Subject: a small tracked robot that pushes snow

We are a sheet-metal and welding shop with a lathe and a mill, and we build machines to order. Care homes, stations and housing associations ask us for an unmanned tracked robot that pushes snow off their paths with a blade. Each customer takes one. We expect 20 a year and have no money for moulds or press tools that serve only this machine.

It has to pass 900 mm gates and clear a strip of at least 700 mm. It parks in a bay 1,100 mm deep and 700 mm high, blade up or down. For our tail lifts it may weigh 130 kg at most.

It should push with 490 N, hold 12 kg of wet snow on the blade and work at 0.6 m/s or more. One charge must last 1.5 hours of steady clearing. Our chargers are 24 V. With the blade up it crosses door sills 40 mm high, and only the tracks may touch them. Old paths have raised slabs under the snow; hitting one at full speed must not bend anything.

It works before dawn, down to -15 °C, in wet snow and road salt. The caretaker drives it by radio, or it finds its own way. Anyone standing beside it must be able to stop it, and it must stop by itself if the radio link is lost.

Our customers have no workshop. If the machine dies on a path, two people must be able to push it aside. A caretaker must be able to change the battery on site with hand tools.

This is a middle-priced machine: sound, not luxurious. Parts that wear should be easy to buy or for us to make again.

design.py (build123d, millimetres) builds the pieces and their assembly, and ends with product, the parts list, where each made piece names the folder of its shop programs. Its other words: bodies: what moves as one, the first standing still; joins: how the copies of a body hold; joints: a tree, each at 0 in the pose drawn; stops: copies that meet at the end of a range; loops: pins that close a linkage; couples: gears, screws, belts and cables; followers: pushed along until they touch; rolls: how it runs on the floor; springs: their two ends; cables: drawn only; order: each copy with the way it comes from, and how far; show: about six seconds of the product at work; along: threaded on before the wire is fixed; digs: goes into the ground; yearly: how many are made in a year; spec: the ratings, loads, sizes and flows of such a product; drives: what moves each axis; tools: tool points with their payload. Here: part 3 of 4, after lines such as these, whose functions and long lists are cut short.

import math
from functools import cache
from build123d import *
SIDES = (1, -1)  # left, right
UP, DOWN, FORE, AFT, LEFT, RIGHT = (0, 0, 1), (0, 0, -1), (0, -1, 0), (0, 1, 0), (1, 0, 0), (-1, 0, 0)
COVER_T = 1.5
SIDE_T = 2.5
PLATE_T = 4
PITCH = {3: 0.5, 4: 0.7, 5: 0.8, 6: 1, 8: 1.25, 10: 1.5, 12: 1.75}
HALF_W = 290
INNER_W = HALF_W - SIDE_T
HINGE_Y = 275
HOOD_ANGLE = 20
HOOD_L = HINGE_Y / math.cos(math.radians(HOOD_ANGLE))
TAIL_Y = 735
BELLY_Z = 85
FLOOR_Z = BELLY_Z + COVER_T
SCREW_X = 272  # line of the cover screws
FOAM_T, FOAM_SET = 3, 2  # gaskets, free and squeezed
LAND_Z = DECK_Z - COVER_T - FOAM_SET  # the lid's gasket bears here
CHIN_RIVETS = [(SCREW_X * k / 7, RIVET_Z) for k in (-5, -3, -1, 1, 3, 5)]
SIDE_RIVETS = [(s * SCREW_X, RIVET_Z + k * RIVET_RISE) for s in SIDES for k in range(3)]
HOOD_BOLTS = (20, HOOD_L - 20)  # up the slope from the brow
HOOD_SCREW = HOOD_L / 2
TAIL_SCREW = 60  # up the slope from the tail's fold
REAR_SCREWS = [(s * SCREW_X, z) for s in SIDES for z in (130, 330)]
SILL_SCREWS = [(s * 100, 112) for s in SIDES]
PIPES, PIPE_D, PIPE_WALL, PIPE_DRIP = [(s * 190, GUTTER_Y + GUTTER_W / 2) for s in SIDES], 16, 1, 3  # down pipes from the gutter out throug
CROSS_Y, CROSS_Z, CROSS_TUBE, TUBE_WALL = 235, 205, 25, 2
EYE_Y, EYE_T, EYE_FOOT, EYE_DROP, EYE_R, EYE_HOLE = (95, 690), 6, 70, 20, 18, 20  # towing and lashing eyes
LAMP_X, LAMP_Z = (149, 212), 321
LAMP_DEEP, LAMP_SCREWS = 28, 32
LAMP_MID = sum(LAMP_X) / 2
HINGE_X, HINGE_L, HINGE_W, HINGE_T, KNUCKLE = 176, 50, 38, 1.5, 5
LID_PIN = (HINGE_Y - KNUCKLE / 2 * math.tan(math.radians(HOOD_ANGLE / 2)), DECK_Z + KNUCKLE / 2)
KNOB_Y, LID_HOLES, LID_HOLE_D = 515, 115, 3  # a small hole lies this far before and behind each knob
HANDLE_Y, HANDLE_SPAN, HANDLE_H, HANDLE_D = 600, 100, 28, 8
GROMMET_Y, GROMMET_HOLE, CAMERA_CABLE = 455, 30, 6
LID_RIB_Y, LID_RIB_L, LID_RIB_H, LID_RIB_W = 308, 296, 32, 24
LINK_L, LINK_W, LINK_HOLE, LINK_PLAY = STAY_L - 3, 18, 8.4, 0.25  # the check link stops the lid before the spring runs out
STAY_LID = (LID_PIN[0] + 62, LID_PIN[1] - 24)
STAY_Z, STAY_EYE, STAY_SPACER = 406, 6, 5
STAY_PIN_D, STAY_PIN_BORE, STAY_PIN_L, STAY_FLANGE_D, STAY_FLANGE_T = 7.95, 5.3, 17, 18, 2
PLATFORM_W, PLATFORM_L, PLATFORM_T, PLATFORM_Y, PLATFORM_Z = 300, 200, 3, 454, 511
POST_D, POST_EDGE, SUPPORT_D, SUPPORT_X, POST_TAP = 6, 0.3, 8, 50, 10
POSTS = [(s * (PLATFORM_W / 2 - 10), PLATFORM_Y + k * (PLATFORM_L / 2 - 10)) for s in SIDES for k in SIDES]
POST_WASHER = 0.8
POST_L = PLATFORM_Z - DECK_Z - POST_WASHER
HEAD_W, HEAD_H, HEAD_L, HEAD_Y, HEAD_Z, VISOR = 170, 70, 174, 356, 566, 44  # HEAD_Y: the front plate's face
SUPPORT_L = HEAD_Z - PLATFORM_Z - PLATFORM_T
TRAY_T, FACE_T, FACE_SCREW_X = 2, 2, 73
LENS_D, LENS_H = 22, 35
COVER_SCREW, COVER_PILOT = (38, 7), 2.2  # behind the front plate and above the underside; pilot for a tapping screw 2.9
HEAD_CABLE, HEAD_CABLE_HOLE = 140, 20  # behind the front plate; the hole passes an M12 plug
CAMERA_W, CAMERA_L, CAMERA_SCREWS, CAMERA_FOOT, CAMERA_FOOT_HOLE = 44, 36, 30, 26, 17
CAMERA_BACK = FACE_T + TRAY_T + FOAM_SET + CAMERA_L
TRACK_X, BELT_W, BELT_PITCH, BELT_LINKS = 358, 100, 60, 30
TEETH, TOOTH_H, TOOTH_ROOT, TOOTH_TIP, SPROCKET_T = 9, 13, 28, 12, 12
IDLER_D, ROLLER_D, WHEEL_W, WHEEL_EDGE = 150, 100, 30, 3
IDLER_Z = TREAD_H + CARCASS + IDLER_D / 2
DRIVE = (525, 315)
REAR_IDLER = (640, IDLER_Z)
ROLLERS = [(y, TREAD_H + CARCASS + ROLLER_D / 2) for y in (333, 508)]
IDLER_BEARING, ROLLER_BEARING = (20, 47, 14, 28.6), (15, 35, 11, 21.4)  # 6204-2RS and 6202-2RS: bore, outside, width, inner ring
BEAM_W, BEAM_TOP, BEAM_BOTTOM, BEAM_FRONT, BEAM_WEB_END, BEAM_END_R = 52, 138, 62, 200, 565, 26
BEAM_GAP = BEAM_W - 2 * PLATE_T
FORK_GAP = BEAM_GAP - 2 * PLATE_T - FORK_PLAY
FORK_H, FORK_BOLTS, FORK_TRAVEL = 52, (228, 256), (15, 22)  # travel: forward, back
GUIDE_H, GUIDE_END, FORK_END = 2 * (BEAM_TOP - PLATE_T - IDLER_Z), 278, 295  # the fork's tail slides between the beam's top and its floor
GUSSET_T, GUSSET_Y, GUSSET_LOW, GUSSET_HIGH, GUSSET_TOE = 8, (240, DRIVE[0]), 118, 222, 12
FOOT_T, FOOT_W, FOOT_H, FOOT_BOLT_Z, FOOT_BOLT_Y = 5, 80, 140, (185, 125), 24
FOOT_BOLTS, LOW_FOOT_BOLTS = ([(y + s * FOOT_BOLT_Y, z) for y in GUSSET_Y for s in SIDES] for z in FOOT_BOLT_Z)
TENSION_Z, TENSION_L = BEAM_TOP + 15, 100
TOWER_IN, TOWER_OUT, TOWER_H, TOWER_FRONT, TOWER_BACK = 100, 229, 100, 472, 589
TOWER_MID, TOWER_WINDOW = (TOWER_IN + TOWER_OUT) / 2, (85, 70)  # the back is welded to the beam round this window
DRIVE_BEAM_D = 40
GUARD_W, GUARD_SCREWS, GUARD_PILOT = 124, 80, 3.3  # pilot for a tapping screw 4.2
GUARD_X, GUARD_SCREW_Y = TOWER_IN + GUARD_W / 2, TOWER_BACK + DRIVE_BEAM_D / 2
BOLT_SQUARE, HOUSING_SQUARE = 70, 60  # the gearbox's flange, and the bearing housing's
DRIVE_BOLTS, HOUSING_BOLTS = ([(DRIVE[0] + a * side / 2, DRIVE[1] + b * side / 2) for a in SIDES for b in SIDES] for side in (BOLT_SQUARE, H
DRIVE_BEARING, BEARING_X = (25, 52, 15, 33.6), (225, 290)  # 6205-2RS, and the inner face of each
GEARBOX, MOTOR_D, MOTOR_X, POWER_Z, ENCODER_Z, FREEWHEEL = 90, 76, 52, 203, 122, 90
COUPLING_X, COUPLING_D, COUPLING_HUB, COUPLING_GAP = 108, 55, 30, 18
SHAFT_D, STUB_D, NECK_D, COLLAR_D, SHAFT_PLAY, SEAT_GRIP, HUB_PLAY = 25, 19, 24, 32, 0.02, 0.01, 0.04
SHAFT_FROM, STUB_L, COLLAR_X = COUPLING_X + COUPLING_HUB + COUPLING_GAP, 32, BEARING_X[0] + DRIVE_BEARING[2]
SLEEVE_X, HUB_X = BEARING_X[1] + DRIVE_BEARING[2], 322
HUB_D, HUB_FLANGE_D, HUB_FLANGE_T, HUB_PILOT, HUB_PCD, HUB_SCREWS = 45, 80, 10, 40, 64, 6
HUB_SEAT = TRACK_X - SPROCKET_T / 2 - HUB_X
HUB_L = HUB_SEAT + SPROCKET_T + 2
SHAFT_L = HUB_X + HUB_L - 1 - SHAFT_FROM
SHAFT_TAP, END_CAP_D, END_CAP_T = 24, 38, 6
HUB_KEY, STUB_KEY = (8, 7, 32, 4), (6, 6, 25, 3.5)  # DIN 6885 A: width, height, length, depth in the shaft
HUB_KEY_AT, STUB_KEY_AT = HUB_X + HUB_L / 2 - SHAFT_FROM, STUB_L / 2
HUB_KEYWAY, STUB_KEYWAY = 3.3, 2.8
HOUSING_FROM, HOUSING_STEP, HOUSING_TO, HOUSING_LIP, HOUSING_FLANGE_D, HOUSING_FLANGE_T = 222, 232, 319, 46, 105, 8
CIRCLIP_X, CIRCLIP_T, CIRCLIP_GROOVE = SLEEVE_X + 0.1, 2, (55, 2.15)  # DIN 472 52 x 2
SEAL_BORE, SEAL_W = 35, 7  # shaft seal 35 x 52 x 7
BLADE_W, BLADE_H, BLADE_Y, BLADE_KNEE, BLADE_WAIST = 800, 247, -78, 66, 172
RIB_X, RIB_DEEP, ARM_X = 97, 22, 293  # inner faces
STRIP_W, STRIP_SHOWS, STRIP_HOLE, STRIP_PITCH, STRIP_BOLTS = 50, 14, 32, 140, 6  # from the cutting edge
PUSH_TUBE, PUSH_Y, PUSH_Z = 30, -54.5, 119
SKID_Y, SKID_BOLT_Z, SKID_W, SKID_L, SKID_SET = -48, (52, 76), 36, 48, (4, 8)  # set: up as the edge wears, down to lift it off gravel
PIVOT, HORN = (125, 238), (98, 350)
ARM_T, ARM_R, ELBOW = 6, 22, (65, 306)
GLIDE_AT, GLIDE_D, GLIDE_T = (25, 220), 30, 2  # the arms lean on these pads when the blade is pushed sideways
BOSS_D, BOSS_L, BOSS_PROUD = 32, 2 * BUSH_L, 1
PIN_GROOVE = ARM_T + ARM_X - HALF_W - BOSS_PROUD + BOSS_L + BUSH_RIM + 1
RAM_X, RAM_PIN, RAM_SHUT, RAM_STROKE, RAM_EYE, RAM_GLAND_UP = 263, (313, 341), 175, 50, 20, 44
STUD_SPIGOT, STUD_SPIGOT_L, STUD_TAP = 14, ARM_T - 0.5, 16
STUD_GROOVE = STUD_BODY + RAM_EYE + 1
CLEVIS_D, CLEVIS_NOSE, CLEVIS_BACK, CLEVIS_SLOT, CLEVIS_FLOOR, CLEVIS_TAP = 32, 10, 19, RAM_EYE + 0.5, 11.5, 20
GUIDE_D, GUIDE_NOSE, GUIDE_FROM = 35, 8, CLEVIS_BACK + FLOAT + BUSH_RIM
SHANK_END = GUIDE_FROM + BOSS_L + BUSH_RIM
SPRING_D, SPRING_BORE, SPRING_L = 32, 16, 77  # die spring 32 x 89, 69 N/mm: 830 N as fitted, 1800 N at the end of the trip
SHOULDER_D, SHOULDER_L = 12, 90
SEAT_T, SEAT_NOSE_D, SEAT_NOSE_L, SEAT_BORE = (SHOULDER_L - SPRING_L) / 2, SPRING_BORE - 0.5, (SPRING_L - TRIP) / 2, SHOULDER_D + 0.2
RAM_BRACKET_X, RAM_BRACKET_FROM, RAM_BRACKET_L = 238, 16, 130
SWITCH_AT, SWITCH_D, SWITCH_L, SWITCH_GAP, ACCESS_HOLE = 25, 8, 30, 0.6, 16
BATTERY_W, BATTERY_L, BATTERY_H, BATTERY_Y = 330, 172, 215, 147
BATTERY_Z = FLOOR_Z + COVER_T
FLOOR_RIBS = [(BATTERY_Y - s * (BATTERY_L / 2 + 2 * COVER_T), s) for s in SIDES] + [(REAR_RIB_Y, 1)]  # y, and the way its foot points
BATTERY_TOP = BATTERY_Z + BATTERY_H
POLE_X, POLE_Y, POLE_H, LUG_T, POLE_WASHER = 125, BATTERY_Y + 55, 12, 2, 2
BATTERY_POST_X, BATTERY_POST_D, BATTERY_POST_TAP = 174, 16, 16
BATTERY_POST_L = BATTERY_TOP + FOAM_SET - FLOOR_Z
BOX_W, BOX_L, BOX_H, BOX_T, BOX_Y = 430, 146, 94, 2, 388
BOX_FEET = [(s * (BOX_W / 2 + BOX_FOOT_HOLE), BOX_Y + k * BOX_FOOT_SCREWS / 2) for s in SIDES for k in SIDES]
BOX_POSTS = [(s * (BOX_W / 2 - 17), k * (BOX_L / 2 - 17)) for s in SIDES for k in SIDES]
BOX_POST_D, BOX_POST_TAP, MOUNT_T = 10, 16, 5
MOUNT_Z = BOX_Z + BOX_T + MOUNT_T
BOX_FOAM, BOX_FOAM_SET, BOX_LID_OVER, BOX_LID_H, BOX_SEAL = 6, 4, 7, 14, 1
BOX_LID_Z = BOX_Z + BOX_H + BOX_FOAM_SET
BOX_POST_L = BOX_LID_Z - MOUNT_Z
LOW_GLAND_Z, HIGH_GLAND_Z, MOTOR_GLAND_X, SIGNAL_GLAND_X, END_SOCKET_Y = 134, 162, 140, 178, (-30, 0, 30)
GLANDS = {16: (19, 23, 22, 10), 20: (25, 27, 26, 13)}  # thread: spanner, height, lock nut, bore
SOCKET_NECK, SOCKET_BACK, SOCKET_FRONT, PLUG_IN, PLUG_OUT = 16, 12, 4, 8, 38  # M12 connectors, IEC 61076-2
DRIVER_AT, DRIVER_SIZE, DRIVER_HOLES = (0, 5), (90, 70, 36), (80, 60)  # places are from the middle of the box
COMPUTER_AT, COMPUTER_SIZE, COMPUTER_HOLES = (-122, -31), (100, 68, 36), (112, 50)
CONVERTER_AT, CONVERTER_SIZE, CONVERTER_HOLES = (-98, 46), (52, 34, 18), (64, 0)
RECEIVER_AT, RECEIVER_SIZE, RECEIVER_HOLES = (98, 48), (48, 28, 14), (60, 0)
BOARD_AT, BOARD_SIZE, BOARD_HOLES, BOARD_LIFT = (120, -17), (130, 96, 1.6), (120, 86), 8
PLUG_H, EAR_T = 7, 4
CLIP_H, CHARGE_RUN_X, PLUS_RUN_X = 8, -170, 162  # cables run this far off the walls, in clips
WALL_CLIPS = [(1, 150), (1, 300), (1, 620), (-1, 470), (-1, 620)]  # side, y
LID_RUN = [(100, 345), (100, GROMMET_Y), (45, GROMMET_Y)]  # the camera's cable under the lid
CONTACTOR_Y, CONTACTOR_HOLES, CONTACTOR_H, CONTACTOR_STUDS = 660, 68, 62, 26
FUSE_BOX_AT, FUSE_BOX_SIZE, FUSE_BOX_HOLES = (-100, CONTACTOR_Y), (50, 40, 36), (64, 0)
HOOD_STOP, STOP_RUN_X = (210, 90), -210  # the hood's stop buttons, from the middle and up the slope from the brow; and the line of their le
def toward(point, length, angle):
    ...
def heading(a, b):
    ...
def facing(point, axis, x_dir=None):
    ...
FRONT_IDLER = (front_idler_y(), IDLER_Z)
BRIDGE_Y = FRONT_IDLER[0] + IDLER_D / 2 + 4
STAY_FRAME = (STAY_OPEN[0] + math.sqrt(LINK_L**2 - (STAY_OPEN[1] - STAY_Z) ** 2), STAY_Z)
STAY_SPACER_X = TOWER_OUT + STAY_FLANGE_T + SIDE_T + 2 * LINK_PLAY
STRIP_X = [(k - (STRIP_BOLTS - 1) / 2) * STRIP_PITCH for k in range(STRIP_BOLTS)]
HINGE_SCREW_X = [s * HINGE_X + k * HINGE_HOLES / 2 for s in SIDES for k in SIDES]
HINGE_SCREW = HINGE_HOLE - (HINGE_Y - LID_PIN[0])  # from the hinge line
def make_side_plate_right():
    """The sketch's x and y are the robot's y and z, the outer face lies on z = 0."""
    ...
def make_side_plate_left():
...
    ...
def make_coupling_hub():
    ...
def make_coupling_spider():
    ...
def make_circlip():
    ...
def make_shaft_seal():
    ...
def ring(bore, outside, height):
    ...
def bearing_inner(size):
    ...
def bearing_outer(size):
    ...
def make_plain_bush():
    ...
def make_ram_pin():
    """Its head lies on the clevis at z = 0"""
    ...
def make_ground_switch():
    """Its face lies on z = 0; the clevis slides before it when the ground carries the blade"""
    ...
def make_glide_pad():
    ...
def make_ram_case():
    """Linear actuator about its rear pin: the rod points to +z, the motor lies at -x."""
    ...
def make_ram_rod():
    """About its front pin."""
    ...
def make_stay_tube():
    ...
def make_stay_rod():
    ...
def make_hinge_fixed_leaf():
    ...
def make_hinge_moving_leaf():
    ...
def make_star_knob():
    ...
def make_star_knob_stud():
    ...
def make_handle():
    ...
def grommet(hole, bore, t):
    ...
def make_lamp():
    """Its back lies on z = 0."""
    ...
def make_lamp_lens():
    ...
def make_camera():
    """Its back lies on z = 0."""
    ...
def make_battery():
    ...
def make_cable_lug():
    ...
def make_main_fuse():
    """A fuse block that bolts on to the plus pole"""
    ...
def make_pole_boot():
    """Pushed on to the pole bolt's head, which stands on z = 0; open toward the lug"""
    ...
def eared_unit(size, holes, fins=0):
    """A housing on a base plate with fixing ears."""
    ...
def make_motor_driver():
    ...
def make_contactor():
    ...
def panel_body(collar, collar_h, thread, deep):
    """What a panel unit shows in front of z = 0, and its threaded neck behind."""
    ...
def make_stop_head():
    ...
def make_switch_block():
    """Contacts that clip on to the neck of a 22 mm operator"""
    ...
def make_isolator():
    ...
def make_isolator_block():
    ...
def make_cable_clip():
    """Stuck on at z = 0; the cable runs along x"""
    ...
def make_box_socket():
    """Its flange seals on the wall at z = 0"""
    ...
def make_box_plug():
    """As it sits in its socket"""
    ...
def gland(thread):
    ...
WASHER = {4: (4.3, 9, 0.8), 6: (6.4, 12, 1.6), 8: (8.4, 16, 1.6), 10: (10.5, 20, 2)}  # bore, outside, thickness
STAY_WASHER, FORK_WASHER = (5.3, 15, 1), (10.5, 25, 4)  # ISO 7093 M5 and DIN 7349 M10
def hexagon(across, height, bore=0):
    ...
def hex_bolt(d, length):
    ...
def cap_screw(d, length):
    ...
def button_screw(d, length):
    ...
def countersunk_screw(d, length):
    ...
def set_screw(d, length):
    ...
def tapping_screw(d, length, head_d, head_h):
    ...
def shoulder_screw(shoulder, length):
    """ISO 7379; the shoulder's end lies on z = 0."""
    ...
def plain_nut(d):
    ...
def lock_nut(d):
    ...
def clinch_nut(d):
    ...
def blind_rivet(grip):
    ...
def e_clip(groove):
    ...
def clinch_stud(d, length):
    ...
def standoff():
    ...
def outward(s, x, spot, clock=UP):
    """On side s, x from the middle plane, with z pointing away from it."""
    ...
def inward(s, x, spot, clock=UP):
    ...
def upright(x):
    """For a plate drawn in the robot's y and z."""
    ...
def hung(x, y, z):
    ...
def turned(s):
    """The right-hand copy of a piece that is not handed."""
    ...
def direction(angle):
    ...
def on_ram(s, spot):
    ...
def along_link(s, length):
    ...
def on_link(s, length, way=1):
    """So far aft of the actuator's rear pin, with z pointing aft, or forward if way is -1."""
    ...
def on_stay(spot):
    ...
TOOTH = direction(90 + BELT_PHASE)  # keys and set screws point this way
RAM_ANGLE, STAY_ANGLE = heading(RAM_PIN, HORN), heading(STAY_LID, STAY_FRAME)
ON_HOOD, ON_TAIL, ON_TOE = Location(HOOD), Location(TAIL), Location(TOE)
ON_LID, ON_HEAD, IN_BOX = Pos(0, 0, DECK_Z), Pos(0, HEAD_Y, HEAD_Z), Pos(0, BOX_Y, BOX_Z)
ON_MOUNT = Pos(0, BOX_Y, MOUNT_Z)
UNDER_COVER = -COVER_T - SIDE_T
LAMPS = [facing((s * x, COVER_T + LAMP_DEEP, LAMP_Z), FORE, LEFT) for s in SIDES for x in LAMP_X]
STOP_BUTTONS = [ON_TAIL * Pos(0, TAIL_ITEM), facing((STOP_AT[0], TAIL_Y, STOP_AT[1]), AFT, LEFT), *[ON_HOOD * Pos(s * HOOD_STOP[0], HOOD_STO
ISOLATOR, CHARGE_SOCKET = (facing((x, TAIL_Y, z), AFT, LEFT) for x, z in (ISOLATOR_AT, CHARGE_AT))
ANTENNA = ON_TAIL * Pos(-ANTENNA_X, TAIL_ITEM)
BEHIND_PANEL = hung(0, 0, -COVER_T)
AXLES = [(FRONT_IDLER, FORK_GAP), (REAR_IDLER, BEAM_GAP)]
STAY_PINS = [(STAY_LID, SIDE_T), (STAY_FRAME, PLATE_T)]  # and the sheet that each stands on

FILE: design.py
LINK_AFT, SWITCH_SPOT, SWITCH_X = direction(RAM_ANGLE + 180), along_link(1, SWITCH_AT)[1:], RAM_X - CLEVIS_D / 2 - SWITCH_GAP
BOSS_X = HALF_W + BOSS_PROUD
HUB_CIRCLE = [toward((0, 0), HUB_PCD / 2, 30 + k * 360 / HUB_SCREWS) for k in range(HUB_SCREWS)]
COUPLING_ENDS = [(outward, COUPLING_X), (inward, SHAFT_FROM + COUPLING_HUB)]
BOARD_TOP = MOUNT_Z + BOARD_LIFT + BOARD_SIZE[2]
POLE_Z = BATTERY_TOP + POLE_H

if __name__ == "__main__":
    assembly = Compound(children=[
        # Chassis
        upright(HALF_W) * make_side_plate_left(),  # Side plate left-1
        upright(-HALF_W) * make_side_plate_right(),  # Side plate right-1
        Location() * make_floor_pan(),  # Floor pan-1
        Pos(0, CROSS_Y + CROSS_TUBE / 2, CROSS_Z + CROSS_TUBE / 2) * make_cross_tube(),  # Cross tube-1
        Pos(0, TOWER_BACK + DRIVE_BEAM_D / 2, DRIVE[1]) * make_drive_beam(),  # Drive beam-1
        Location() * make_gutter(),  # Gutter-1
        *[Pos(*spot, BELLY_Z - PIPE_DRIP) * make_down_pipe() for spot in PIPES],  # Down pipe
        *[ON_HOOD * Pos(s * HINGE_X, HOOD_L) * make_hinge_seat() for s in SIDES],  # Hinge seat
        *[upright(s * (HALF_W - EYE_T / 2) - EYE_T / 2) * Pos(y, BELLY_Z) * make_tow_eye() for s in SIDES for y in EYE_Y],  # Tow eye
        Location() * make_drive_tower_left(),  # Drive tower left-1
        Location() * make_drive_tower_right(),  # Drive tower right-1
        *[hung(s * TOWER_MID, (TOWER_FRONT + TOWER_BACK - 2) / 2, DRIVE[1] - TOWER_H / 2) * make_tower_floor() for s in SIDES],  # Tower floor
        *[outward(s, RAM_BRACKET_X, RAM_PIN, LINK_AFT) * make_ram_bracket() for s in SIDES],  # Ram bracket
        *[on_link(s, GUIDE_FROM) * make_ram_guide() for s in SIDES],  # Ram guide
        *[inward(s, BOSS_X, PIVOT) * make_pivot_boss() for s in SIDES],  # Pivot boss
        *[Pos(0, y, FLOOR_Z) * turned(s) * make_floor_rib() for y, s in FLOOR_RIBS],  # Floor rib
        *[ON_HOOD * hung(s * SCREW_X, y, UNDER_COVER) * clinch_nut(6) for s in SIDES for y in HOOD_BOLTS],  # Hood bolt nut
        *[ON_HOOD * hung(s * SCREW_X, HOOD_SCREW, UNDER_COVER) * clinch_nut(4) for s in SIDES],  # Hood screw nut
        *[hung(s * SCREW_X, KNOB_Y, LAND_Z - SIDE_T) * clinch_nut(6) for s in SIDES],  # Knob nut
        *[ON_TAIL * hung(-s * SCREW_X, TAIL_SCREW, UNDER_COVER) * clinch_nut(5) for s in SIDES],  # Tail nut
        *[facing((x, TAIL_Y + UNDER_COVER, z), FORE) * clinch_nut(5) for x, z in REAR_SCREWS],  # Rear nut
        *[facing((x, TAIL_Y - 2 * COVER_T, z), FORE) * clinch_nut(5) for x, z in SILL_SCREWS],  # Sill nut
        *[hung(s * CONTACTOR_HOLES / 2, CONTACTOR_Y, BELLY_Z) * clinch_nut(5) for s in SIDES],  # Contactor nut
        *[hung(*spot, BELLY_Z) * clinch_nut(5) for spot in BOX_FEET],  # Box nut
        *[hung(*spot, BELLY_Z) * clinch_nut(3) for spot in pattern(FUSE_BOX_AT, FUSE_BOX_HOLES)],  # Fuse box nut

        # Front panel and lamps
        Location(Plane.XZ.offset(-COVER_T)) * make_front_panel(),  # Front panel-1
        *[facing((s * LAMP_MID, COVER_T, LAMP_Z), AFT, LEFT) * make_lamp_bracket() for s in SIDES],  # Lamp bracket
        *[lamp * make_lamp() for lamp in LAMPS],  # Lamp
        *[lamp * make_lamp_lens() for lamp in LAMPS],  # Lamp lens
        *[lamp * hung(k * LAMP_SCREWS / 2, 0, -COVER_T) * cap_screw(4, 8) for lamp in LAMPS for k in SIDES],  # Lamp screw
        *[facing((x, 0, z), FORE) * blind_rivet(2 * COVER_T) for x, z in CHIN_RIVETS],  # Chin rivet
        *[facing((x, 0, z), FORE) * blind_rivet(COVER_T + SIDE_T) for x, z in SIDE_RIVETS],  # Side rivet

        # Hood
        ON_HOOD * make_hood(),  # Hood-1
        ON_HOOD * hung(0, HOOD_STOP[1] + 8, -COVER_T) * make_cable_clip(),  # Hood clip-1
        *[ON_HOOD * Pos(s * SCREW_X, y) * ring(*WASHER[6]) for s in SIDES for y in HOOD_BOLTS],  # Hood washer
        *[ON_HOOD * Pos(s * SCREW_X, y, WASHER[6][2]) * hex_bolt(6, 12) for s in SIDES for y in HOOD_BOLTS],  # Hood bolt
        *[ON_HOOD * Pos(s * SCREW_X, HOOD_SCREW) * button_screw(4, 8) for s in SIDES],  # Hood screw
        *[ON_HOOD * hung(x, HOOD_L - HINGE_SCREW, -SIDE_T) * clinch_nut(3) for x in HINGE_SCREW_X],  # Hood hinge nut
        *[ON_HOOD * Pos(x, HOOD_L - HINGE_SCREW, HINGE_T) * countersunk_screw(3, 8) for x in HINGE_SCREW_X],  # Hood hinge screw
        *[Pos(s * HINGE_X, *LID_PIN) * Rot(HOOD_ANGLE, 0, 0) * make_hinge_fixed_leaf() for s in SIDES],  # Hinge fixed leaf

        # Lid
        ON_LID * make_deck_lid(),  # Deck lid-1
        *[Pos(s * HINGE_X, *LID_PIN) * make_hinge_moving_leaf() for s in SIDES],  # Hinge moving leaf
        *[ON_LID * hung(x, HINGE_Y + HINGE_SCREW, -COVER_T) * clinch_nut(3) for x in HINGE_SCREW_X],  # Lid hinge nut
        *[ON_LID * Pos(x, HINGE_Y + HINGE_SCREW, HINGE_T) * countersunk_screw(3, 6) for x in HINGE_SCREW_X],  # Lid hinge screw
        *[ON_LID * Pos(s * TOWER_OUT, LID_RIB_Y + LID_RIB_L / 2, -COVER_T) * turned(s) * make_lid_rib() for s in SIDES],  # Lid rib
        ON_LID * Pos(0, 0, -COVER_T - FOAM_T) * make_lid_gasket(),  # Lid gasket-1
        ON_LID * Pos(0, HANDLE_Y) * make_handle(),  # Handle-1
        *[ON_LID * hung(s * HANDLE_SPAN / 2, HANDLE_Y, -COVER_T) * button_screw(4, 10) for s in SIDES],  # Handle screw
        ON_LID * Pos(0, GROMMET_Y) * grommet(GROMMET_HOLE, CAMERA_CABLE, COVER_T),  # Deck grommet-1
        *[ON_LID * Pos(s * SCREW_X, KNOB_Y) * make_star_knob() for s in SIDES],  # Star knob
        *[ON_LID * Pos(s * SCREW_X, KNOB_Y) * make_star_knob_stud() for s in SIDES],  # Star knob stud
        on_stay(STAY_LID) * make_stay_tube(),  # Gas spring tube-1
        on_stay(STAY_FRAME) * make_stay_rod(),  # Gas spring rod-1
        outward(1, TOWER_OUT + STAY_FLANGE_T + LINK_PLAY, STAY_LID, direction(STAY_ANGLE)) * make_check_link(),  # Check link-1
        *[outward(1, TOWER_OUT, spot) * make_stay_pin() for spot, _ in STAY_PINS],  # Stay pin
        *[outward(1, x, spot) * ring(*STAY_WASHER) for spot, t in STAY_PINS for x in (TOWER_OUT - t - STAY_WASHER[2], TOWER_OUT + STAY_PIN_L)],  # Stay washer
        *[inward(1, TOWER_OUT - t - STAY_WASHER[2], spot) * cap_screw(5, 30) for spot, t in STAY_PINS],  # Stay screw
        *[outward(1, STAY_SPACER_X, spot) * ring(8.4, 14, STAY_SPACER) for spot, _ in STAY_PINS],  # Stay spacer
        *[outward(1, TOWER_OUT + STAY_PIN_L + STAY_WASHER[2], spot) * lock_nut(5) for spot, _ in STAY_PINS],  # Stay nut

        # Sensor head
        *[ON_LID * Pos(*spot) * ring(*WASHER[4]) for spot in POSTS],  # Post washer
        *[ON_LID * Pos(*spot, POST_WASHER) * make_platform_post() for spot in POSTS],  # Platform post
        *[ON_LID * hung(*spot, -COVER_T) * button_screw(4, 10) for spot in POSTS],  # Post screw
        Pos(0, PLATFORM_Y, PLATFORM_Z) * make_platform(),  # Platform-1
        *[Pos(*spot, PLATFORM_Z + PLATFORM_T) * ring(*WASHER[4]) for spot in POSTS],  # Platform washer
        *[Pos(*spot, PLATFORM_Z + PLATFORM_T + POST_WASHER) * button_screw(4, 10) for spot in POSTS],  # Platform screw
        *[Pos(s * SUPPORT_X, PLATFORM_Y, PLATFORM_Z + PLATFORM_T) * make_head_support() for s in SIDES],  # Head support
        *[hung(s * SUPPORT_X, PLATFORM_Y, PLATFORM_Z) * button_screw(4, 10) for s in SIDES],  # Support screw
        ON_HEAD * make_head_tray(),  # Head tray-1
        *[Pos(s * SUPPORT_X, PLATFORM_Y, HEAD_Z + TRAY_T) * button_screw(4, 10) for s in SIDES],  # Tray screw
        ON_HEAD * Pos(0, HEAD_CABLE, TRAY_T) * grommet(HEAD_CABLE_HOLE, CAMERA_CABLE, TRAY_T),  # Head grommet-1
        ON_HEAD * facing((0, FACE_T, LENS_H), FORE, LEFT) * make_head_face(),  # Head face-1
        *[ON_HEAD * facing((s * FACE_SCREW_X, FACE_T + TRAY_T, LENS_H), AFT) * clinch_nut(3) for s in SIDES],  # Face nut
        *[ON_HEAD * facing((s * FACE_SCREW_X, 0, LENS_H), FORE) * button_screw(3, 6) for s in SIDES],  # Face screw
        ON_HEAD * facing((0, FACE_T + TRAY_T, LENS_H), AFT) * make_lens_gasket(),  # Lens gasket-1
        ON_HEAD * facing((0, CAMERA_BACK, LENS_H), FORE, LEFT) * make_camera(),  # Camera-1
        ON_HEAD * Pos(0, CAMERA_BACK, TRAY_T) * make_camera_bracket(),  # Camera bracket-1
        *[ON_HEAD * facing((s * CAMERA_SCREWS / 2, CAMERA_BACK + COVER_T, LENS_H), AFT) * button_screw(3, 6) for s in SIDES],  # Camera screw
        *[ON_HEAD * hung(s * CAMERA_SCREWS / 2, CAMERA_BACK + CAMERA_FOOT_HOLE, 0) * clinch_nut(3) for s in SIDES],  # Bracket nut
        *[ON_HEAD * Pos(s * CAMERA_SCREWS / 2, CAMERA_BACK + CAMERA_FOOT_HOLE, TRAY_T + COVER_T) * button_screw(3, 6) for s in SIDES],  # Bracket screw
        ON_HEAD * make_head_cover(),  # Head cover-1
        *[ON_HEAD * outward(s, HEAD_W / 2, COVER_SCREW) * tapping_screw(2.9, 6.5, 5.6, 2.2) for s in SIDES],  # Cover screw

        # Rear panel
        Location() * make_rear_panel(),  # Rear panel-1
        *[ON_TAIL * Pos(-s * SCREW_X, TAIL_SCREW) * button_screw(5, 10) for s in SIDES],  # Tail screw

        *[facing((x, TAIL_Y, z), AFT) * button_screw(5, 10) for x, z in REAR_SCREWS + SILL_SCREWS],  # Rear screw
        *[place * panel_body(29.5, 11, 22, 13) for place in STOP_BUTTONS],  # Stop button
        *[place * make_stop_head() for place in STOP_BUTTONS],  # Stop button head
        *[place * BEHIND_PANEL * ring(22, 29, 6) for place in STOP_BUTTONS],  # Stop button nut
        *[place * make_switch_block() for place in STOP_BUTTONS],  # Stop button contacts
        ISOLATOR * make_isolator(),  # Isolator-1
        ISOLATOR * BEHIND_PANEL * ring(22, 29, 6),  # Isolator nut-1
        ISOLATOR * make_isolator_block(),  # Isolator contacts-1
        CHARGE_SOCKET * panel_body(32, 14, 22, 30),  # Charge socket-1
        CHARGE_SOCKET * BEHIND_PANEL * ring(22, 29, 6),  # Charge socket nut-1
        ANTENNA * panel_body(50, 16, 12, 14),  # Antenna-1
        ANTENNA * BEHIND_PANEL * hexagon(17, 4, 12),  # Antenna nut-1

        # Crawlers
        *[Pos(s * TRACK_X, 0, 0) * make_track_belt() for s in SIDES],  # Track belt
        *[Pos(s * TRACK_X, BEAM_FRONT, BEAM_TOP - PLATE_T) * make_beam_top() for s in SIDES],  # Beam top
        *[Pos(s * TRACK_X, BEAM_FRONT, IDLER_Z - GUIDE_H / 2) * make_beam_floor() for s in SIDES],  # Beam floor
        *[upright(s * TRACK_X + x) * make_beam_cheek() for s in SIDES for x in (BEAM_GAP / 2, -BEAM_W / 2)],  # Beam cheek
        *[facing((0, y + s * GUSSET_T / 2, 0), (0, -s, 0), (s, 0, 0)) * make_gusset() for s in SIDES for y in GUSSET_Y],  # Gusset
        *[outward(s, HALF_W, (y, 0), (0, s, 0)) * make_track_foot() for s in SIDES for y in GUSSET_Y],  # Track foot
        *[outward(s, HALF_W + FOOT_T, spot) * hex_bolt(10, 25) for s in SIDES for spot in FOOT_BOLTS],  # Foot bolt
        *[inward(s, INNER_W, spot) * ring(*WASHER[10]) for s in SIDES for spot in FOOT_BOLTS],  # Foot washer
        *[inward(s, INNER_W - WASHER[10][2], spot) * lock_nut(10) for s in SIDES for spot in FOOT_BOLTS],  # Foot nut
        *[inward(s, INNER_W, spot) * ring(*WASHER[10]) for s in SIDES for spot in LOW_FOOT_BOLTS],  # Low foot washer
        *[inward(s, INNER_W - WASHER[10][2], spot) * hex_bolt(10, 25) for s in SIDES for spot in LOW_FOOT_BOLTS],  # Low foot bolt
        *[outward(s, HALF_W + FOOT_T, spot, AFT) * lock_nut(10) for s in SIDES for spot in LOW_FOOT_BOLTS],  # Low foot nut
        *[upright(s * TRACK_X + x) * Pos(*FRONT_IDLER) * make_fork_cheek() for s in SIDES for x in (FORK_GAP / 2, -FORK_GAP / 2 - PLATE_T)],  # Fork cheek
        *[facing((s * TRACK_X, BRIDGE_Y + GUSSET_T, IDLER_Z), FORE, LEFT) * make_fork_bridge() for s in SIDES],  # Fork bridge
        *[outward(s, TRACK_X, (y, IDLER_Z)) * make_fork_spacer() for s in SIDES for y in FORK_BOLTS],  # Fork spacer
        *[way(s, TRACK_X + k * BEAM_W / 2, (y, IDLER_Z)) * ring(*FORK_WASHER) for s in SIDES for way, k in ((outward, 1), (inward, -1)) for y in FORK_BOLTS],  # Fork washer
        *[outward(s, TRACK_X + BEAM_W / 2 + FORK_WASHER[2], (y, IDLER_Z)) * hex_bolt(10, 75) for s in SIDES for y in FORK_BOLTS],  # Fork bolt
        *[inward(s, TRACK_X - BEAM_W / 2 - FORK_WASHER[2], (y, IDLER_Z)) * lock_nut(10) for s in SIDES for y in FORK_BOLTS],  # Fork nut
        *[facing((s * TRACK_X, BRIDGE_Y + GUSSET_T + TENSION_L, TENSION_Z), AFT, LEFT) * hex_bolt(12, TENSION_L) for s in SIDES],  # Tension bolt
        *[facing((s * TRACK_X, GUSSET_Y[0] + k * GUSSET_T / 2, TENSION_Z), (0, k, 0), LEFT) * plain_nut(12) for s in SIDES for k in SIDES],  # Tension nut
        *[outward(s, TRACK_X, spot) * make_idler() for s in SIDES for spot, _ in AXLES],  # Idler
        *[inward(k, WHEEL_W / 2 + k * s * TRACK_X, spot) * bearing_outer(IDLER_BEARING) for s in SIDES for spot, _ in AXLES for k in SIDES],  # Idler bearing outer
        *[inward(k, WHEEL_W / 2 + k * s * TRACK_X, spot) * bearing_inner(IDLER_BEARING) for s in SIDES for spot, _ in AXLES for k in SIDES],  # Idler bearing inner
        *[inward(k, FORK_GAP / 2 + k * s * TRACK_X, FRONT_IDLER) * make_fork_sleeve() for s in SIDES for k in SIDES],  # Fork sleeve
        *[inward(k, BEAM_GAP / 2 + k * s * TRACK_X, REAR_IDLER) * make_idler_sleeve() for s in SIDES for k in SIDES],  # Idler sleeve
        *[outward(s, TRACK_X, spot) * make_roller() for s in SIDES for spot in ROLLERS],  # Roller
        *[inward(k, WHEEL_W / 2 + k * s * TRACK_X, spot) * bearing_outer(ROLLER_BEARING) for s in SIDES for spot in ROLLERS for k in SIDES],  # Roller bearing outer
        *[inward(k, WHEEL_W / 2 + k * s * TRACK_X, spot) * bearing_inner(ROLLER_BEARING) for s in SIDES for spot in ROLLERS for k in SIDES],  # Roller bearing inner
        *[inward(k, BEAM_GAP / 2 + k * s * TRACK_X, spot) * make_roller_sleeve() for s in SIDES for spot in ROLLERS for k in SIDES],  # Roller sleeve
        *[outward(s, TRACK_X + FORK_GAP / 2 + PLATE_T, FRONT_IDLER) * hex_bolt(10, 60) for s in SIDES],  # Front axle bolt
        *[inward(s, TRACK_X - FORK_GAP / 2 - PLATE_T, FRONT_IDLER) * lock_nut(10) for s in SIDES],  # Front axle nut
        *[outward(s, TRACK_X + BEAM_W / 2, spot) * hex_bolt(10, 65) for s in SIDES for spot in (*ROLLERS, REAR_IDLER)],  # Axle bolt
        *[inward(s, TRACK_X - BEAM_W / 2, spot) * lock_nut(10) for s in SIDES for spot in (*ROLLERS, REAR_IDLER)],  # Axle nut

        # Drives
        *[outward(s, TOWER_IN, DRIVE) * make_gearmotor() for s in SIDES],  # Gearmotor
        *[outward(s, TOWER_IN, DRIVE, TOOTH) * make_gearmotor_shaft() for s in SIDES],  # Gearmotor shaft
        *[Pos(s * MOTOR_X, DRIVE[0], DRIVE[1] + GEARBOX / 2) * make_freewheel_lever() for s in SIDES],  # Freewheel lever
        *[outward(s, TOWER_IN + PLATE_T, spot) * cap_screw(8, 16) for s in SIDES for spot in DRIVE_BOLTS],  # Gearmotor screw
        *[way(s, x, DRIVE, TOOTH) * make_coupling_hub() for s in SIDES for way, x in COUPLING_ENDS],  # Coupling hub
        *[way(s, x, DRIVE, TOOTH) * facing((STUB_D / 2 + STUB_KEY[1] - STUB_KEY[3] + 12, 0, COUPLING_HUB / 2), LEFT) * set_screw(5, 12) for s in SIDES for way, x in COUPLING_ENDS],  # Coupling screw
        *[outward(s, COUPLING_X + COUPLING_HUB, DRIVE, TOOTH) * make_coupling_spider() for s in SIDES],  # Coupling spider
        *[outward(s, SHAFT_FROM, DRIVE, TOOTH) * make_drive_shaft() for s in SIDES],  # Drive shaft
        *[outward(s, SHAFT_FROM, DRIVE, TOOTH) * facing((STUB_D / 2 - STUB_KEY[3], 0, STUB_KEY_AT), LEFT, UP) * parallel_key(STUB_KEY) for s in SIDES],  # Coupling key
        *[outward(s, SHAFT_FROM, DRIVE, TOOTH) * facing((SHAFT_D / 2 - HUB_KEY[3], 0, HUB_KEY_AT), LEFT, UP) * parallel_key(HUB_KEY) for s in SIDES],  # Hub key
        *[outward(s, HALF_W, DRIVE) * make_bearing_housing() for s in SIDES],  # Bearing housing
        *[outward(s, x, DRIVE) * bearing_outer(DRIVE_BEARING) for s in SIDES for x in BEARING_X],  # Drive bearing outer
        *[outward(s, x, DRIVE) * bearing_inner(DRIVE_BEARING) for s in SIDES for x in BEARING_X],  # Drive bearing inner
        *[outward(s, CIRCLIP_X, DRIVE) * make_circlip() for s in SIDES],  # Circlip
        *[outward(s, HALF_W + HOUSING_FLANGE_T, spot) * hex_bolt(8, 25) for s in SIDES for spot in HOUSING_BOLTS],  # Housing bolt
        *[inward(s, INNER_W, spot) * lock_nut(8) for s in SIDES for spot in HOUSING_BOLTS],  # Housing nut
        *[outward(s, HOUSING_TO - SEAL_W, DRIVE) * make_shaft_seal() for s in SIDES],  # Shaft seal
        *[outward(s, SLEEVE_X, DRIVE) * make_seal_sleeve() for s in SIDES],  # Seal sleeve
        *[outward(s, HUB_X, DRIVE, TOOTH) * make_sprocket_hub() for s in SIDES],  # Sprocket hub
        *[outward(s, HUB_X + HUB_SEAT, DRIVE, TOOTH) * make_sprocket() for s in SIDES],  # Sprocket
        *[outward(s, TRACK_X + SPROCKET_T / 2, DRIVE, TOOTH) * Pos(*spot) * cap_screw(8, 20) for s in SIDES for spot in HUB_CIRCLE],  # Sprocket screw
        *[outward(s, HUB_X + HUB_L, DRIVE) * make_end_cap() for s in SIDES],  # End cap
        *[outward(s, HUB_X + HUB_L + END_CAP_T, DRIVE) * hex_bolt(10, 25) for s in SIDES],  # End bolt
        *[Pos(s * GUARD_X, 0) * make_coupling_guard() for s in SIDES],  # Coupling guard
        *[Pos(*spot, DRIVE[1] + TOWER_H / 2 + COVER_T) * tapping_screw(4.2, 9.5, 8, 3.5) for s in SIDES for spot in pattern((s * GUARD_X, GUARD_SCREW_Y), (GUARD_SCREWS, 0))],  # Guard screw

        # Blade
        Location() * make_blade_skin(),  # Blade skin-1
        *[upright(s * (BLADE_W - PLATE_T) / 2 - PLATE_T / 2) * make_blade_end() for s in SIDES],  # Blade end
        *[upright(s * (RIB_X + PLATE_T / 2) - PLATE_T / 2) * make_blade_rib() for s in SIDES],  # Blade rib
        *[upright(s * (ARM_X + ARM_T / 2) - ARM_T / 2) * make_blade_arm() for s in SIDES],  # Blade arm
        Pos(0, PUSH_Y, PUSH_Z) * make_push_beam(),  # Push beam-1
        ON_TOE * make_wear_strip(),  # Wear strip-1
        *[ON_TOE * Pos(x, STRIP_HOLE, PLATE_T) * button_screw(8, 20) for x in STRIP_X],  # Strip screw
        *[ON_TOE * hung(x, STRIP_HOLE, -SIDE_T) * lock_nut(8) for x in STRIP_X],  # Strip nut
        *[Pos(s * (RIB_X + PLATE_T), SKID_Y, 0) * turned(s) * make_skid() for s in SIDES],  # Skid
        *[outward(s, RIB_X + 2 * PLATE_T, (SKID_Y, z)) * ring(*WASHER[8]) for s in SIDES for z in SKID_BOLT_Z],  # Skid washer
        *[outward(s, RIB_X + 2 * PLATE_T + WASHER[8][2], (SKID_Y, z)) * hex_bolt(8, 20) for s in SIDES for z in SKID_BOLT_Z],  # Skid bolt
        *[inward(s, RIB_X, (SKID_Y, z)) * lock_nut(8) for s in SIDES for z in SKID_BOLT_Z],  # Skid nut
        *[way(s, x, PIVOT) * make_plain_bush() for s in SIDES for way, x in ((outward, BOSS_X), (inward, BOSS_X - BOSS_L))],  # Pivot bush
        *[outward(s, HALF_W, GLIDE_AT) * make_glide_pad() for s in SIDES],  # Glide pad
        *[inward(s, ARM_X + ARM_T, PIVOT) * make_pivot_pin() for s in SIDES],  # Pivot pin
        *[inward(s, ARM_X + ARM_T - PIN_GROOVE, PIVOT, (0, -s, 0)) * e_clip(12) for s in SIDES],  # Pivot clip
        *[on_ram(s, RAM_PIN) * make_ram_case() for s in SIDES],  # Actuator
        *[on_ram(s, HORN) * make_ram_rod() for s in SIDES],  # Actuator rod
        *[inward(s, ARM_X, HORN) * make_ram_stud() for s in SIDES],  # Ram stud
        *[outward(s, ARM_X + ARM_T, HORN) * ring(*WASHER[10]) for s in SIDES],  # Stud washer
        *[outward(s, ARM_X + ARM_T + WASHER[10][2], HORN) * hex_bolt(10, 16) for s in SIDES],  # Stud screw
        *[inward(s, ARM_X - STUD_GROOVE, HORN, (0, -s, 0)) * e_clip(8) for s in SIDES],  # Stud clip

        # Float and trip links
        *[on_link(s, length, way) * make_plain_bush() for s in SIDES for length, way in ((GUIDE_FROM, -1), (GUIDE_FROM + BOSS_L, 1))],  # Ram bush
        *[on_link(s, 0) * make_ram_clevis() for s in SIDES],  # Ram clevis
        *[on_link(s, length, way) * make_spring_seat() for s in SIDES for length, way in ((SHANK_END, 1), (SHANK_END + SHOULDER_L, -1))],  # Spring seat
        *[on_link(s, SHANK_END + SEAT_T) * ring(SPRING_BORE + 0.5, SPRING_D - 1, SPRING_L) for s in SIDES],  # Trip spring
        *[on_link(s, SHANK_END) * shoulder_screw(SHOULDER_D, SHOULDER_L) for s in SIDES],  # Ram screw
        *[inward(s, RAM_X + CLEVIS_D / 2, RAM_PIN) * make_ram_pin() for s in SIDES],  # Ram pin
        *[inward(s, RAM_X - CLEVIS_D / 2 - 0.3, RAM_PIN, (0, -s, 0)) * e_clip(8) for s in SIDES],  # Ram pin clip
        *[outward(s, HALF_W, RAM_PIN) * grommet(ACCESS_HOLE, 0, SIDE_T) for s in SIDES],  # Wall plug
        inward(1, SWITCH_X, SWITCH_SPOT) * make_ground_switch(),  # Ground switch-1
        *[way(1, x, SWITCH_SPOT) * hexagon(13, 4, SWITCH_D) for way, x in ((outward, RAM_BRACKET_X + SIDE_T), (inward, RAM_BRACKET_X))],  # Ground switch nut

        # Battery and power
        Pos(0, BATTERY_Y, BATTERY_Z) * make_battery(),  # Battery-1
        *[Pos(s * BATTERY_POST_X, BATTERY_Y, FLOOR_Z) * make_battery_post() for s in SIDES],  # Battery post
        *[hung(s * BATTERY_POST_X, BATTERY_Y, BELLY_Z) * button_screw(6, 16) for s in SIDES],  # Battery post screw
        Pos(0, BATTERY_Y, BATTERY_TOP + FOAM_SET - FOAM_T) * make_battery_pad(),  # Battery pad-1
        Pos(0, BATTERY_Y, BATTERY_TOP + FOAM_SET) * make_battery_bar(),  # Battery bar-1
        *[Pos(s * BATTERY_POST_X, BATTERY_Y, BATTERY_TOP + FOAM_SET + COVER_T) * button_screw(6, 16) for s in SIDES],  # Battery bar screw
        Pos(POLE_X, POLE_Y, POLE_Z) * Rot(0, 0, 90) * make_main_fuse(),  # Main fuse-1
        Pos(-POLE_X, POLE_Y, POLE_Z) * Rot(0, 0, 90) * make_cable_lug(),  # Cable lug-1
        *[Pos(s * POLE_X, POLE_Y, POLE_Z + LUG_T) * ring(8.1, 14.8, POLE_WASHER) for s in SIDES],  # Pole washer
        *[Pos(s * POLE_X, POLE_Y, POLE_Z + LUG_T + POLE_WASHER) * hex_bolt(8, 16) for s in SIDES],  # Pole bolt
        *[Pos(s * POLE_X, POLE_Y, POLE_Z + LUG_T + POLE_WASHER) * Rot(0, 0, 90) * make_pole_boot() for s in SIDES],  # Pole boot
        Pos(0, CONTACTOR_Y, FLOOR_Z) * make_contactor(),  # Contactor-1
        *[Pos(s * CONTACTOR_HOLES / 2, CONTACTOR_Y, FLOOR_Z + EAR_T) * button_screw(5, 10) for s in SIDES],  # Contactor screw
        Pos(*FUSE_BOX_AT, FLOOR_Z) * eared_unit(FUSE_BOX_SIZE, FUSE_BOX_HOLES),  # Fuse box-1
        *[Pos(*spot, FLOOR_Z + EAR_T) * cap_screw(3, 8) for spot in pattern(FUSE_BOX_AT, FUSE_BOX_HOLES)],  # Fuse box screw
        *[inward(s, INNER_W, (y, HIGH_GLAND_Z), AFT) * make_cable_clip() for s, y in WALL_CLIPS],  # Wall clip
        *[facing((x, TOWER_BACK + DRIVE_BEAM_D / 2, DRIVE[1] - TOWER_H / 2), DOWN, AFT) * make_cable_clip() for x in (PLUS_RUN_X, CHARGE_RUN_X, STOP_RUN_X)],  # Beam clip
        *[ON_LID * hung((a[0] + b[0]) / 2, (a[1] + b[1]) / 2, -COVER_T) * Rot(0, 0, heading(a, b)) * make_cable_clip() for a, b in zip(LID_RUN, LID_RUN[1:])],  # Lid clip

        # Electronics box
        IN_BOX * make_electronics_box(),  # Electronics box-1
        *[Pos(s * BOX_W / 2, BOX_Y, FLOOR_Z) * turned(s) * make_box_end() for s in SIDES],  # Box end
        *[IN_BOX * Pos(*spot) * clinch_stud(5, 16) for spot in BOX_POSTS],  # Box stud
        *[IN_BOX * facing(*place) * gland(20) for place in BIG_GLANDS],  # Big gland
        *[IN_BOX * facing(*place) * hung(0, 0, -BOX_T) * hexagon(GLANDS[20][2], 6, 20) for place in BIG_GLANDS],  # Big gland nut
        *[IN_BOX * facing(*place) * gland(16) for place in SMALL_GLANDS],  # Small gland
        *[IN_BOX * facing(*place) * hung(0, 0, -BOX_T) * hexagon(GLANDS[16][2], 5, 16) for place in SMALL_GLANDS],  # Small gland nut
        *[IN_BOX * facing(*port) * make_box_socket() for port in PORTS["Signal"]],  # Signal socket
        *[IN_BOX * facing(*port) * hung(0, 0, -BOX_T) * hexagon(19, 3, SOCKET_NECK) for port in PORTS["Signal"]],  # Signal socket nut
        *[IN_BOX * facing(*port) * make_box_plug() for port in PORTS["Signal"]],  # Signal plug
        *[IN_BOX * facing(*port) * make_box_socket() for port in PORTS["Load"]],  # Load socket
        *[IN_BOX * facing(*port) * hung(0, 0, -BOX_T) * hexagon(19, 3, SOCKET_NECK) for port in PORTS["Load"]],  # Load socket nut
        *[IN_BOX * facing(*port) * make_box_plug() for port in PORTS["Load"]],  # Load plug
        *[IN_BOX * facing(*port) * make_box_socket() for port in PORTS["Supply"]],  # Supply socket
        *[IN_BOX * facing(*port) * hung(0, 0, -BOX_T) * hexagon(19, 3, SOCKET_NECK) for port in PORTS["Supply"]],  # Supply socket nut
        *[IN_BOX * facing(*port) * make_box_plug() for port in PORTS["Supply"]],  # Supply plug
        IN_BOX * Pos(0, 0, BOX_T) * make_mounting_plate(),  # Mounting plate-1
        ON_MOUNT * Pos(*DRIVER_AT) * make_motor_driver(),  # Motor driver-1
        ON_MOUNT * Pos(*COMPUTER_AT) * eared_unit(COMPUTER_SIZE, COMPUTER_HOLES, 10),  # Computer-1
        ON_MOUNT * Pos(*CONVERTER_AT) * eared_unit(CONVERTER_SIZE, CONVERTER_HOLES),  # Converter-1
        ON_MOUNT * Pos(*RECEIVER_AT) * eared_unit(RECEIVER_SIZE, RECEIVER_HOLES),  # Receiver-1
        *[ON_MOUNT * Pos(*spot, EAR_T) * cap_screw(3, 8) for spot in UNIT_HOLES],  # Unit screw
        *[ON_MOUNT * Pos(*spot) * standoff() for spot in BOARD_POSTS],  # Standoff
        ON_MOUNT * Pos(*BOARD_AT, BOARD_LIFT) * make_controller_board(),  # Controller board-1
        *[ON_MOUNT * Pos(*spot, BOARD_LIFT + BOARD_SIZE[2]) * button_screw(3, 6) for spot in BOARD_POSTS],  # Board screw
        *[ON_MOUNT * Pos(*spot) * make_box_post() for spot in BOX_POSTS],  # Box post
        *[Pos(*spot, FLOOR_Z + BOX_T) * button_screw(5, 10) for spot in BOX_FEET],  # Box screw
        Pos(0, BOX_Y, BOX_LID_Z - BOX_FOAM) * make_box_gasket(),  # Box gasket-1
        hung(0, BOX_Y, BOX_LID_Z + BOX_T) * make_box_lid(),  # Box lid-1
        *[Pos(x, BOX_Y + y, BOX_LID_Z + BOX_T) * ring(5.7, 10, BOX_SEAL) for x, y in BOX_POSTS],  # Box lid seal
        *[Pos(x, BOX_Y + y, BOX_LID_Z + BOX_T + BOX_SEAL) * button_screw(5, 10) for x, y in BOX_POSTS],  # Box lid screw
    ])


# ---------------------------------------------------------------- Product

RED, BRIGHT, ZINC, BLACK = "#b02538 paint", "stainless steel", "zinc steel", "black plastic"
SHEET, STEEL, SHAFTING, LIGHT_SHEET, LIGHT_BAR = "steel DC01", "mild steel S235", "steel C45", "aluminium 5052-H32", "aluminium 6061-T6"


def thread(d, start, end, male=False, pitch=None):
    """start and end are points, or heights on the piece's axis."""
    start, end = (p if isinstance(p, tuple) else (0, 0, p) for p in (start, end))
    return {"male": male, "d": d, "pitch": pitch or PITCH[d], "from": start, "to": end}


def made(material, finish, *names, **more):
    return {name: {"folder": name.lower().replace(" ", "_"), "material": material, "finish": finish, **more} for name in names}


def standard(size, *names, **more):
    return {name: {"bought": size, **more} for name in names}


def unit(sold_as, *parts):
    """parts: name, material, finish, grams, then its threads."""
    return {name: {"bought": sold_as, "material": material, "finish": finish, "grams": grams, **({"threads": list(threads)} if threads else {})} for name, material, finish, grams, *threads in parts}


def sealed_bearing(number, use, outer, inner):
    """outer and inner: the grams of its rings, with half the balls each."""
    return unit(f"ball bearing {number}-2RS, a contact seal each side, low-temperature grease",
                (f"{use} bearing outer", "bearing steel 100Cr6", "bright steel", outer), (f"{use} bearing inner", "bearing steel 100Cr6", "bright steel", inner))


def connector(use, kind):
    return unit(f"circular connector M12 {kind}, IP67: panel socket with lock nut, and moulded plug",
                (f"{use} socket", "brass", "nickel", 18, thread(SOCKET_NECK, 0, -SOCKET_BACK, True, 1.5), thread(12, SOCKET_FRONT, SOCKET_FRONT - PLUG_IN - 1, pitch=1)),
                (f"{use} socket nut", "brass", "nickel", 3, thread(SOCKET_NECK, 0, 3, pitch=1.5)), (f"{use} plug", "TPU", BLACK, 14, thread(12, SOCKET_FRONT, SOCKET_FRONT - PLUG_IN, True, 1)))


def both_ends(d, length, depth):
    return [thread(d, 0, depth), thread(d, length, length - depth)]


NECK, NECK_NUT = thread(22, -0.5, -13, True, 1.5), thread(22, 0, 6, pitch=1.5)
PIECES = {
    **made(STEEL, RED, "Side plate left", "Side plate right", "Cross tube", "Drive beam", "Drive tower left", "Drive tower right", "Ram bracket", "Ram guide", "Pivot boss", "Lid rib"),
    **made(STEEL, RED, "Down pipe", "Hinge seat", "Tow eye"),
    **made(SHEET, RED, "Floor pan", "Gutter", "Floor rib", "Tower floor", "Battery bar", "Front panel", "Lamp bracket", "Deck lid"),
    **made(LIGHT_SHEET, RED, "Hood", "Rear panel"),
    **made(STEEL, RED, "Beam top", "Beam floor", "Beam cheek", "Gusset", "Track foot", "Fork cheek", "Fork bridge", "Fork spacer"),
    **made(STEEL, RED, "Blade skin", "Blade end", "Blade rib", "Push beam", "Skid"),
    **made("wear steel 450 HB", RED, "Wear strip", "Sprocket"),
    **made("structural steel S355", RED, "Blade arm"),
    **made(STEEL, ZINC, "End cap"),
    **made(SHAFTING, ZINC, "Sprocket hub", threads=[thread(8, (*spot, HUB_SEAT), (*spot, HUB_SEAT - HUB_FLANGE_T)) for spot in HUB_CIRCLE]),
    **made(SHAFTING, ZINC, "Drive shaft", threads=[thread(10, SHAFT_L, SHAFT_L - SHAFT_TAP)]),
    **made("stainless steel 304", BRIGHT, "Fork sleeve", "Idler sleeve", "Roller sleeve", "Seal sleeve", "Check link", "Stay pin", "Pivot pin"),
    **made("stainless steel 304", BRIGHT, "Ram clevis", threads=[thread(10, SHANK_END, SHANK_END - CLEVIS_TAP)]),
    **made(SHAFTING, ZINC, "Ram stud", threads=[thread(10, -STUD_SPIGOT_L, STUD_TAP - STUD_SPIGOT_L)]),
    **made("stainless steel 304", BRIGHT, "Platform post", threads=both_ends(4, POST_L, POST_TAP)),
    **made(LIGHT_BAR, "aluminium", "Head support", threads=both_ends(4, SUPPORT_L, POST_TAP)),
    **made(LIGHT_BAR, "aluminium", "Battery post", threads=both_ends(6, BATTERY_POST_L, BATTERY_POST_TAP)),
    **made(LIGHT_BAR, "aluminium", "Box post", threads=both_ends(5, BOX_POST_L, BOX_POST_TAP)),
    **made(LIGHT_BAR, "aluminium", "Bearing housing", "Spring seat", "Platform"),
    **made(LIGHT_BAR, "aluminium", "Mounting plate", threads=[thread(3, (*spot, MOUNT_T), (*spot, 0)) for spot in UNIT_HOLES + BOARD_POSTS]),
    **made(LIGHT_SHEET, "aluminium", "Head tray", "Head cover", "Camera bracket", "Coupling guard", "Electronics box", "Box end", "Box lid"),
    **made("acetal (POM)", "white plastic", "Idler", "Roller"),
    **made("acrylic", "#4c4a50 plastic", "Head face"),
    **made("foam", "black rubber", "Lid gasket", "Lens gasket", "Battery pad", "Box gasket"),
    **made("FR4", "green", "Controller board"),

    **standard("CLINCH M3", "Hood hinge nut", "Lid hinge nut", "Face nut", "Bracket nut", "Fuse box nut"),
    **standard("CLINCH M4", "Hood screw nut"),
    **standard("CLINCH M5", "Tail nut", "Rear nut", "Sill nut", "Contactor nut", "Box nut"),
    **standard("CLINCH M6", "Hood bolt nut", "Knob nut"),
    **standard("STUD M5x16", "Box stud"),
    **standard("ISO10642 M3x6", "Lid hinge screw", finish=BRIGHT),
    **standard("ISO10642 M3x8", "Hood hinge screw", finish=BRIGHT),
    **standard("ISO7380 M3x6", "Face screw", "Camera screw", "Bracket screw", "Board screw", finish=BRIGHT),
    **standard("ISO7380 M4x8", "Hood screw", finish="blackened steel"),
    **standard("ISO7380 M4x10", "Handle screw", "Post screw", "Platform screw", "Support screw", "Tray screw", finish=BRIGHT),
    **standard("ISO7380 M5x10", "Tail screw", "Rear screw", "Contactor screw", "Box screw", "Box lid screw", finish=BRIGHT),
    **standard("ISO7380 M6x16", "Battery post screw", "Battery bar screw", finish=BRIGHT),
    **standard("ISO7380 M8x20", "Strip screw", finish=BRIGHT),
    **standard("ISO4762 M3x8", "Unit screw", "Fuse box screw"),
    **standard("ISO4762 M4x8", "Lamp screw"),
    **standard("ISO4762 M5x30", "Stay screw", finish=BRIGHT),
    **standard("ISO4762 M8x16", "Gearmotor screw"),
    **standard("ISO4762 M8x20", "Sprocket screw", finish=ZINC),
    **standard("ISO4017 M6x12", "Hood bolt", finish=BRIGHT),
    **standard("ISO4017 M8x16", "Pole bolt", finish=BRIGHT),
    **standard("ISO4017 M8x20", "Skid bolt", finish=ZINC),
    **standard("ISO4017 M8x25", "Housing bolt", finish=ZINC),
    **standard("ISO4017 M10x16", "Stud screw", finish=ZINC),
    **standard("ISO4017 M10x25", "Foot bolt", "Low foot bolt", "End bolt", finish=ZINC),
    **standard("ISO4017 M10x60", "Front axle bolt", finish=ZINC),
    **standard("ISO4017 M10x65", "Axle bolt", finish=ZINC),
    **standard("ISO4017 M10x75", "Fork bolt", finish=ZINC),
    **standard("ISO4017 M12x100", "Tension bolt", finish=ZINC),
    **standard("ISO4026 M5x12", "Coupling screw"),
    **standard("TAPPING 2.9x6.5", "Cover screw", finish=BRIGHT),
    **standard("TAPPING 4.2x9.5", "Guard screw", finish=ZINC),
    **standard("ISO4032 M12", "Tension nut"),
    **standard("ISO7040 M5", "Stay nut"),
    **standard("ISO7040 M8", "Strip nut", "Skid nut", "Housing nut"),
    **standard("ISO7040 M10", "Foot nut", "Low foot nut", "Fork nut", "Front axle nut", "Axle nut"),
    **standard("ISO7089 M4", "Post washer", "Platform washer", finish=BRIGHT),
    **standard("ISO7089 M6", "Hood washer", finish=BRIGHT),
    **standard("ISO7089 M8", "Skid washer"),
    **standard("ISO7089 M10", "Foot washer", "Low foot washer", "Stud washer"),
    **standard("DIN6799 8", "Stud clip", "Ram pin clip"),

    **standard("DIN6799 12", "Pivot clip"),

    **standard("sealed blind rivet 4 x 8, painted dome head", "Chin rivet", material="aluminium", finish=RED, grams=0.5, set=True),
    **standard("sealed blind rivet 4 x 10, painted dome head", "Side rivet", material="aluminium", finish=RED, grams=0.5, set=True),
    **unit("shoulder screw 12 x 90, M10, ISO 7379, stainless", ("Ram screw", "stainless steel 304", BRIGHT, 103, thread(10, -3, -16, True))),
    **unit("die spring 32 x 89, ISO 10243 blue, 69 N/mm, free length 89, coated", ("Trip spring", "spring steel", "blue paint", 165)),
    **unit("clevis pin 10 x 36, grooved for an E-clip, stainless", ("Ram pin", "stainless steel 304", BRIGHT, 25)),
    **unit("round spacer M8 x 5, bore 8.4, outside 14, nylon", ("Stay spacer", "pa6", BLACK, 0.6)),
    **standard("large washer M5, ISO 7093, 5.3 x 15 x 1", "Stay washer", material="stainless steel 304", finish=BRIGHT, grams=1.2),
    **standard("heavy washer M10, DIN 7349, 10.5 x 25 x 4", "Fork washer", material="zinc steel", finish=ZINC, grams=12.7),
    **standard("bore circlip DIN 472 52 x 2, groove 55 x 2.15", "Circlip", material="spring steel", finish="blackened steel", grams=8.8, flexible=True),
    **standard("spring lock washer M8, DIN 127 B, 8.1 x 14.8 x 2", "Pole washer", material="zinc steel", finish=ZINC, grams=1.6),
    **standard("bonded seal M5, 5.7 x 10 x 1, nitrile", "Box lid seal", material="steel", finish=ZINC, grams=0.3),
    **unit("male-female hexagon standoff M3 x 8 + 4, 5.5 across flats, brass", ("Standoff", "brass", "brass", 1.7, thread(3, 0, -4, True), thread(3, BOARD_LIFT, BOARD_LIFT - 6))),
    **unit("parallel key DIN6885 A 8 x 7 x 32, steel C45", ("Hub key", "steel C45", "bright steel", 13)),
    **unit("parallel key DIN6885 A 6 x 6 x 25, steel C45", ("Coupling key", "steel C45", "bright steel", 7)),
    **unit("flanged plain bush 16 x 18 x 17, flange 24, plastic", ("Pivot bush", "acetal (POM)", "grey plastic", 2), ("Ram bush", "acetal (POM)", "grey plastic", 2)),
    **unit("rotary shaft seal 35 x 52 x 7, type AS, nbr", ("Shaft seal", "rubber NBR", "black rubber", 18)),
    **sealed_bearing(6202, "Roller", 30, 15),
    **sealed_bearing(6204, "Idler", 71, 35),
    **sealed_bearing(6205, "Drive", 84, 46),
    **unit("jaw coupling size 24, bores 19 with keyways, 60 N m", ("Coupling spider", "TPU", "red plastic", 20),
           ("Coupling hub", "aluminium", "aluminium", 190, thread(5, (COUPLING_D / 2, 0, COUPLING_HUB / 2), (STUB_D / 2 + STUB_KEYWAY, 0, COUPLING_HUB / 2)))),
    **unit("DC motor 24 V 350 W with right-angle gear 36:1, 83 rpm, 30 N m, spring brake, encoder and freewheel lever, IP65",
           ("Gearmotor shaft", "steel C45", "bright steel", 330), ("Freewheel lever", "steel", ZINC, 45),
           ("Gearmotor", "aluminium", "dark grey paint", 4600, *[thread(8, (*spot, 0), (*spot, -18)) for spot in pattern((0, 0), (BOLT_SQUARE, BOLT_SQUARE))])),
    **unit("rubber track belt 100 x 60 x 30 links, steel cord and cores", ("Track belt", "rubber", "#232324 rubber", 6000)),
    **unit("linear actuator 24 V 1500 N, stroke 50, 8 mm/s, self-locking, with keyed rod, limit switches and position potentiometer, IP66",
           ("Actuator", "aluminium", "#77787a paint", 950), ("Actuator rod", "aluminium", "aluminium", 115)),
    **unit("inductive proximity switch M8 x 1 x 30, NPN, 2 mm, with two nuts, IP67", ("Ground switch", "stainless steel 304", BRIGHT, 12, thread(SWITCH_D, 0, SWITCH_L, True, 1)),
           ("Ground switch nut", "brass", "nickel", 3, thread(SWITCH_D, 0, 4, pitch=1))),
    **unit("butt hinge 50 x 38 x 1.5, stainless steel", ("Hinge fixed leaf", "stainless steel 304", BRIGHT, 14), ("Hinge moving leaf", "stainless steel 304", BRIGHT, 11)),
    **unit("gas spring 6/15 with eyes 8.1, stroke 100, length 265, 150 N", ("Gas spring tube", "steel", "black paint", 75), ("Gas spring rod", "steel", "chrome", 35)),
    **unit("low star knob 32 x 18, with M6 x 12 stud", ("Star knob", "pa6", BLACK, 9), ("Star knob stud", "steel", ZINC, 2.7, thread(6, 0, -12, True))),
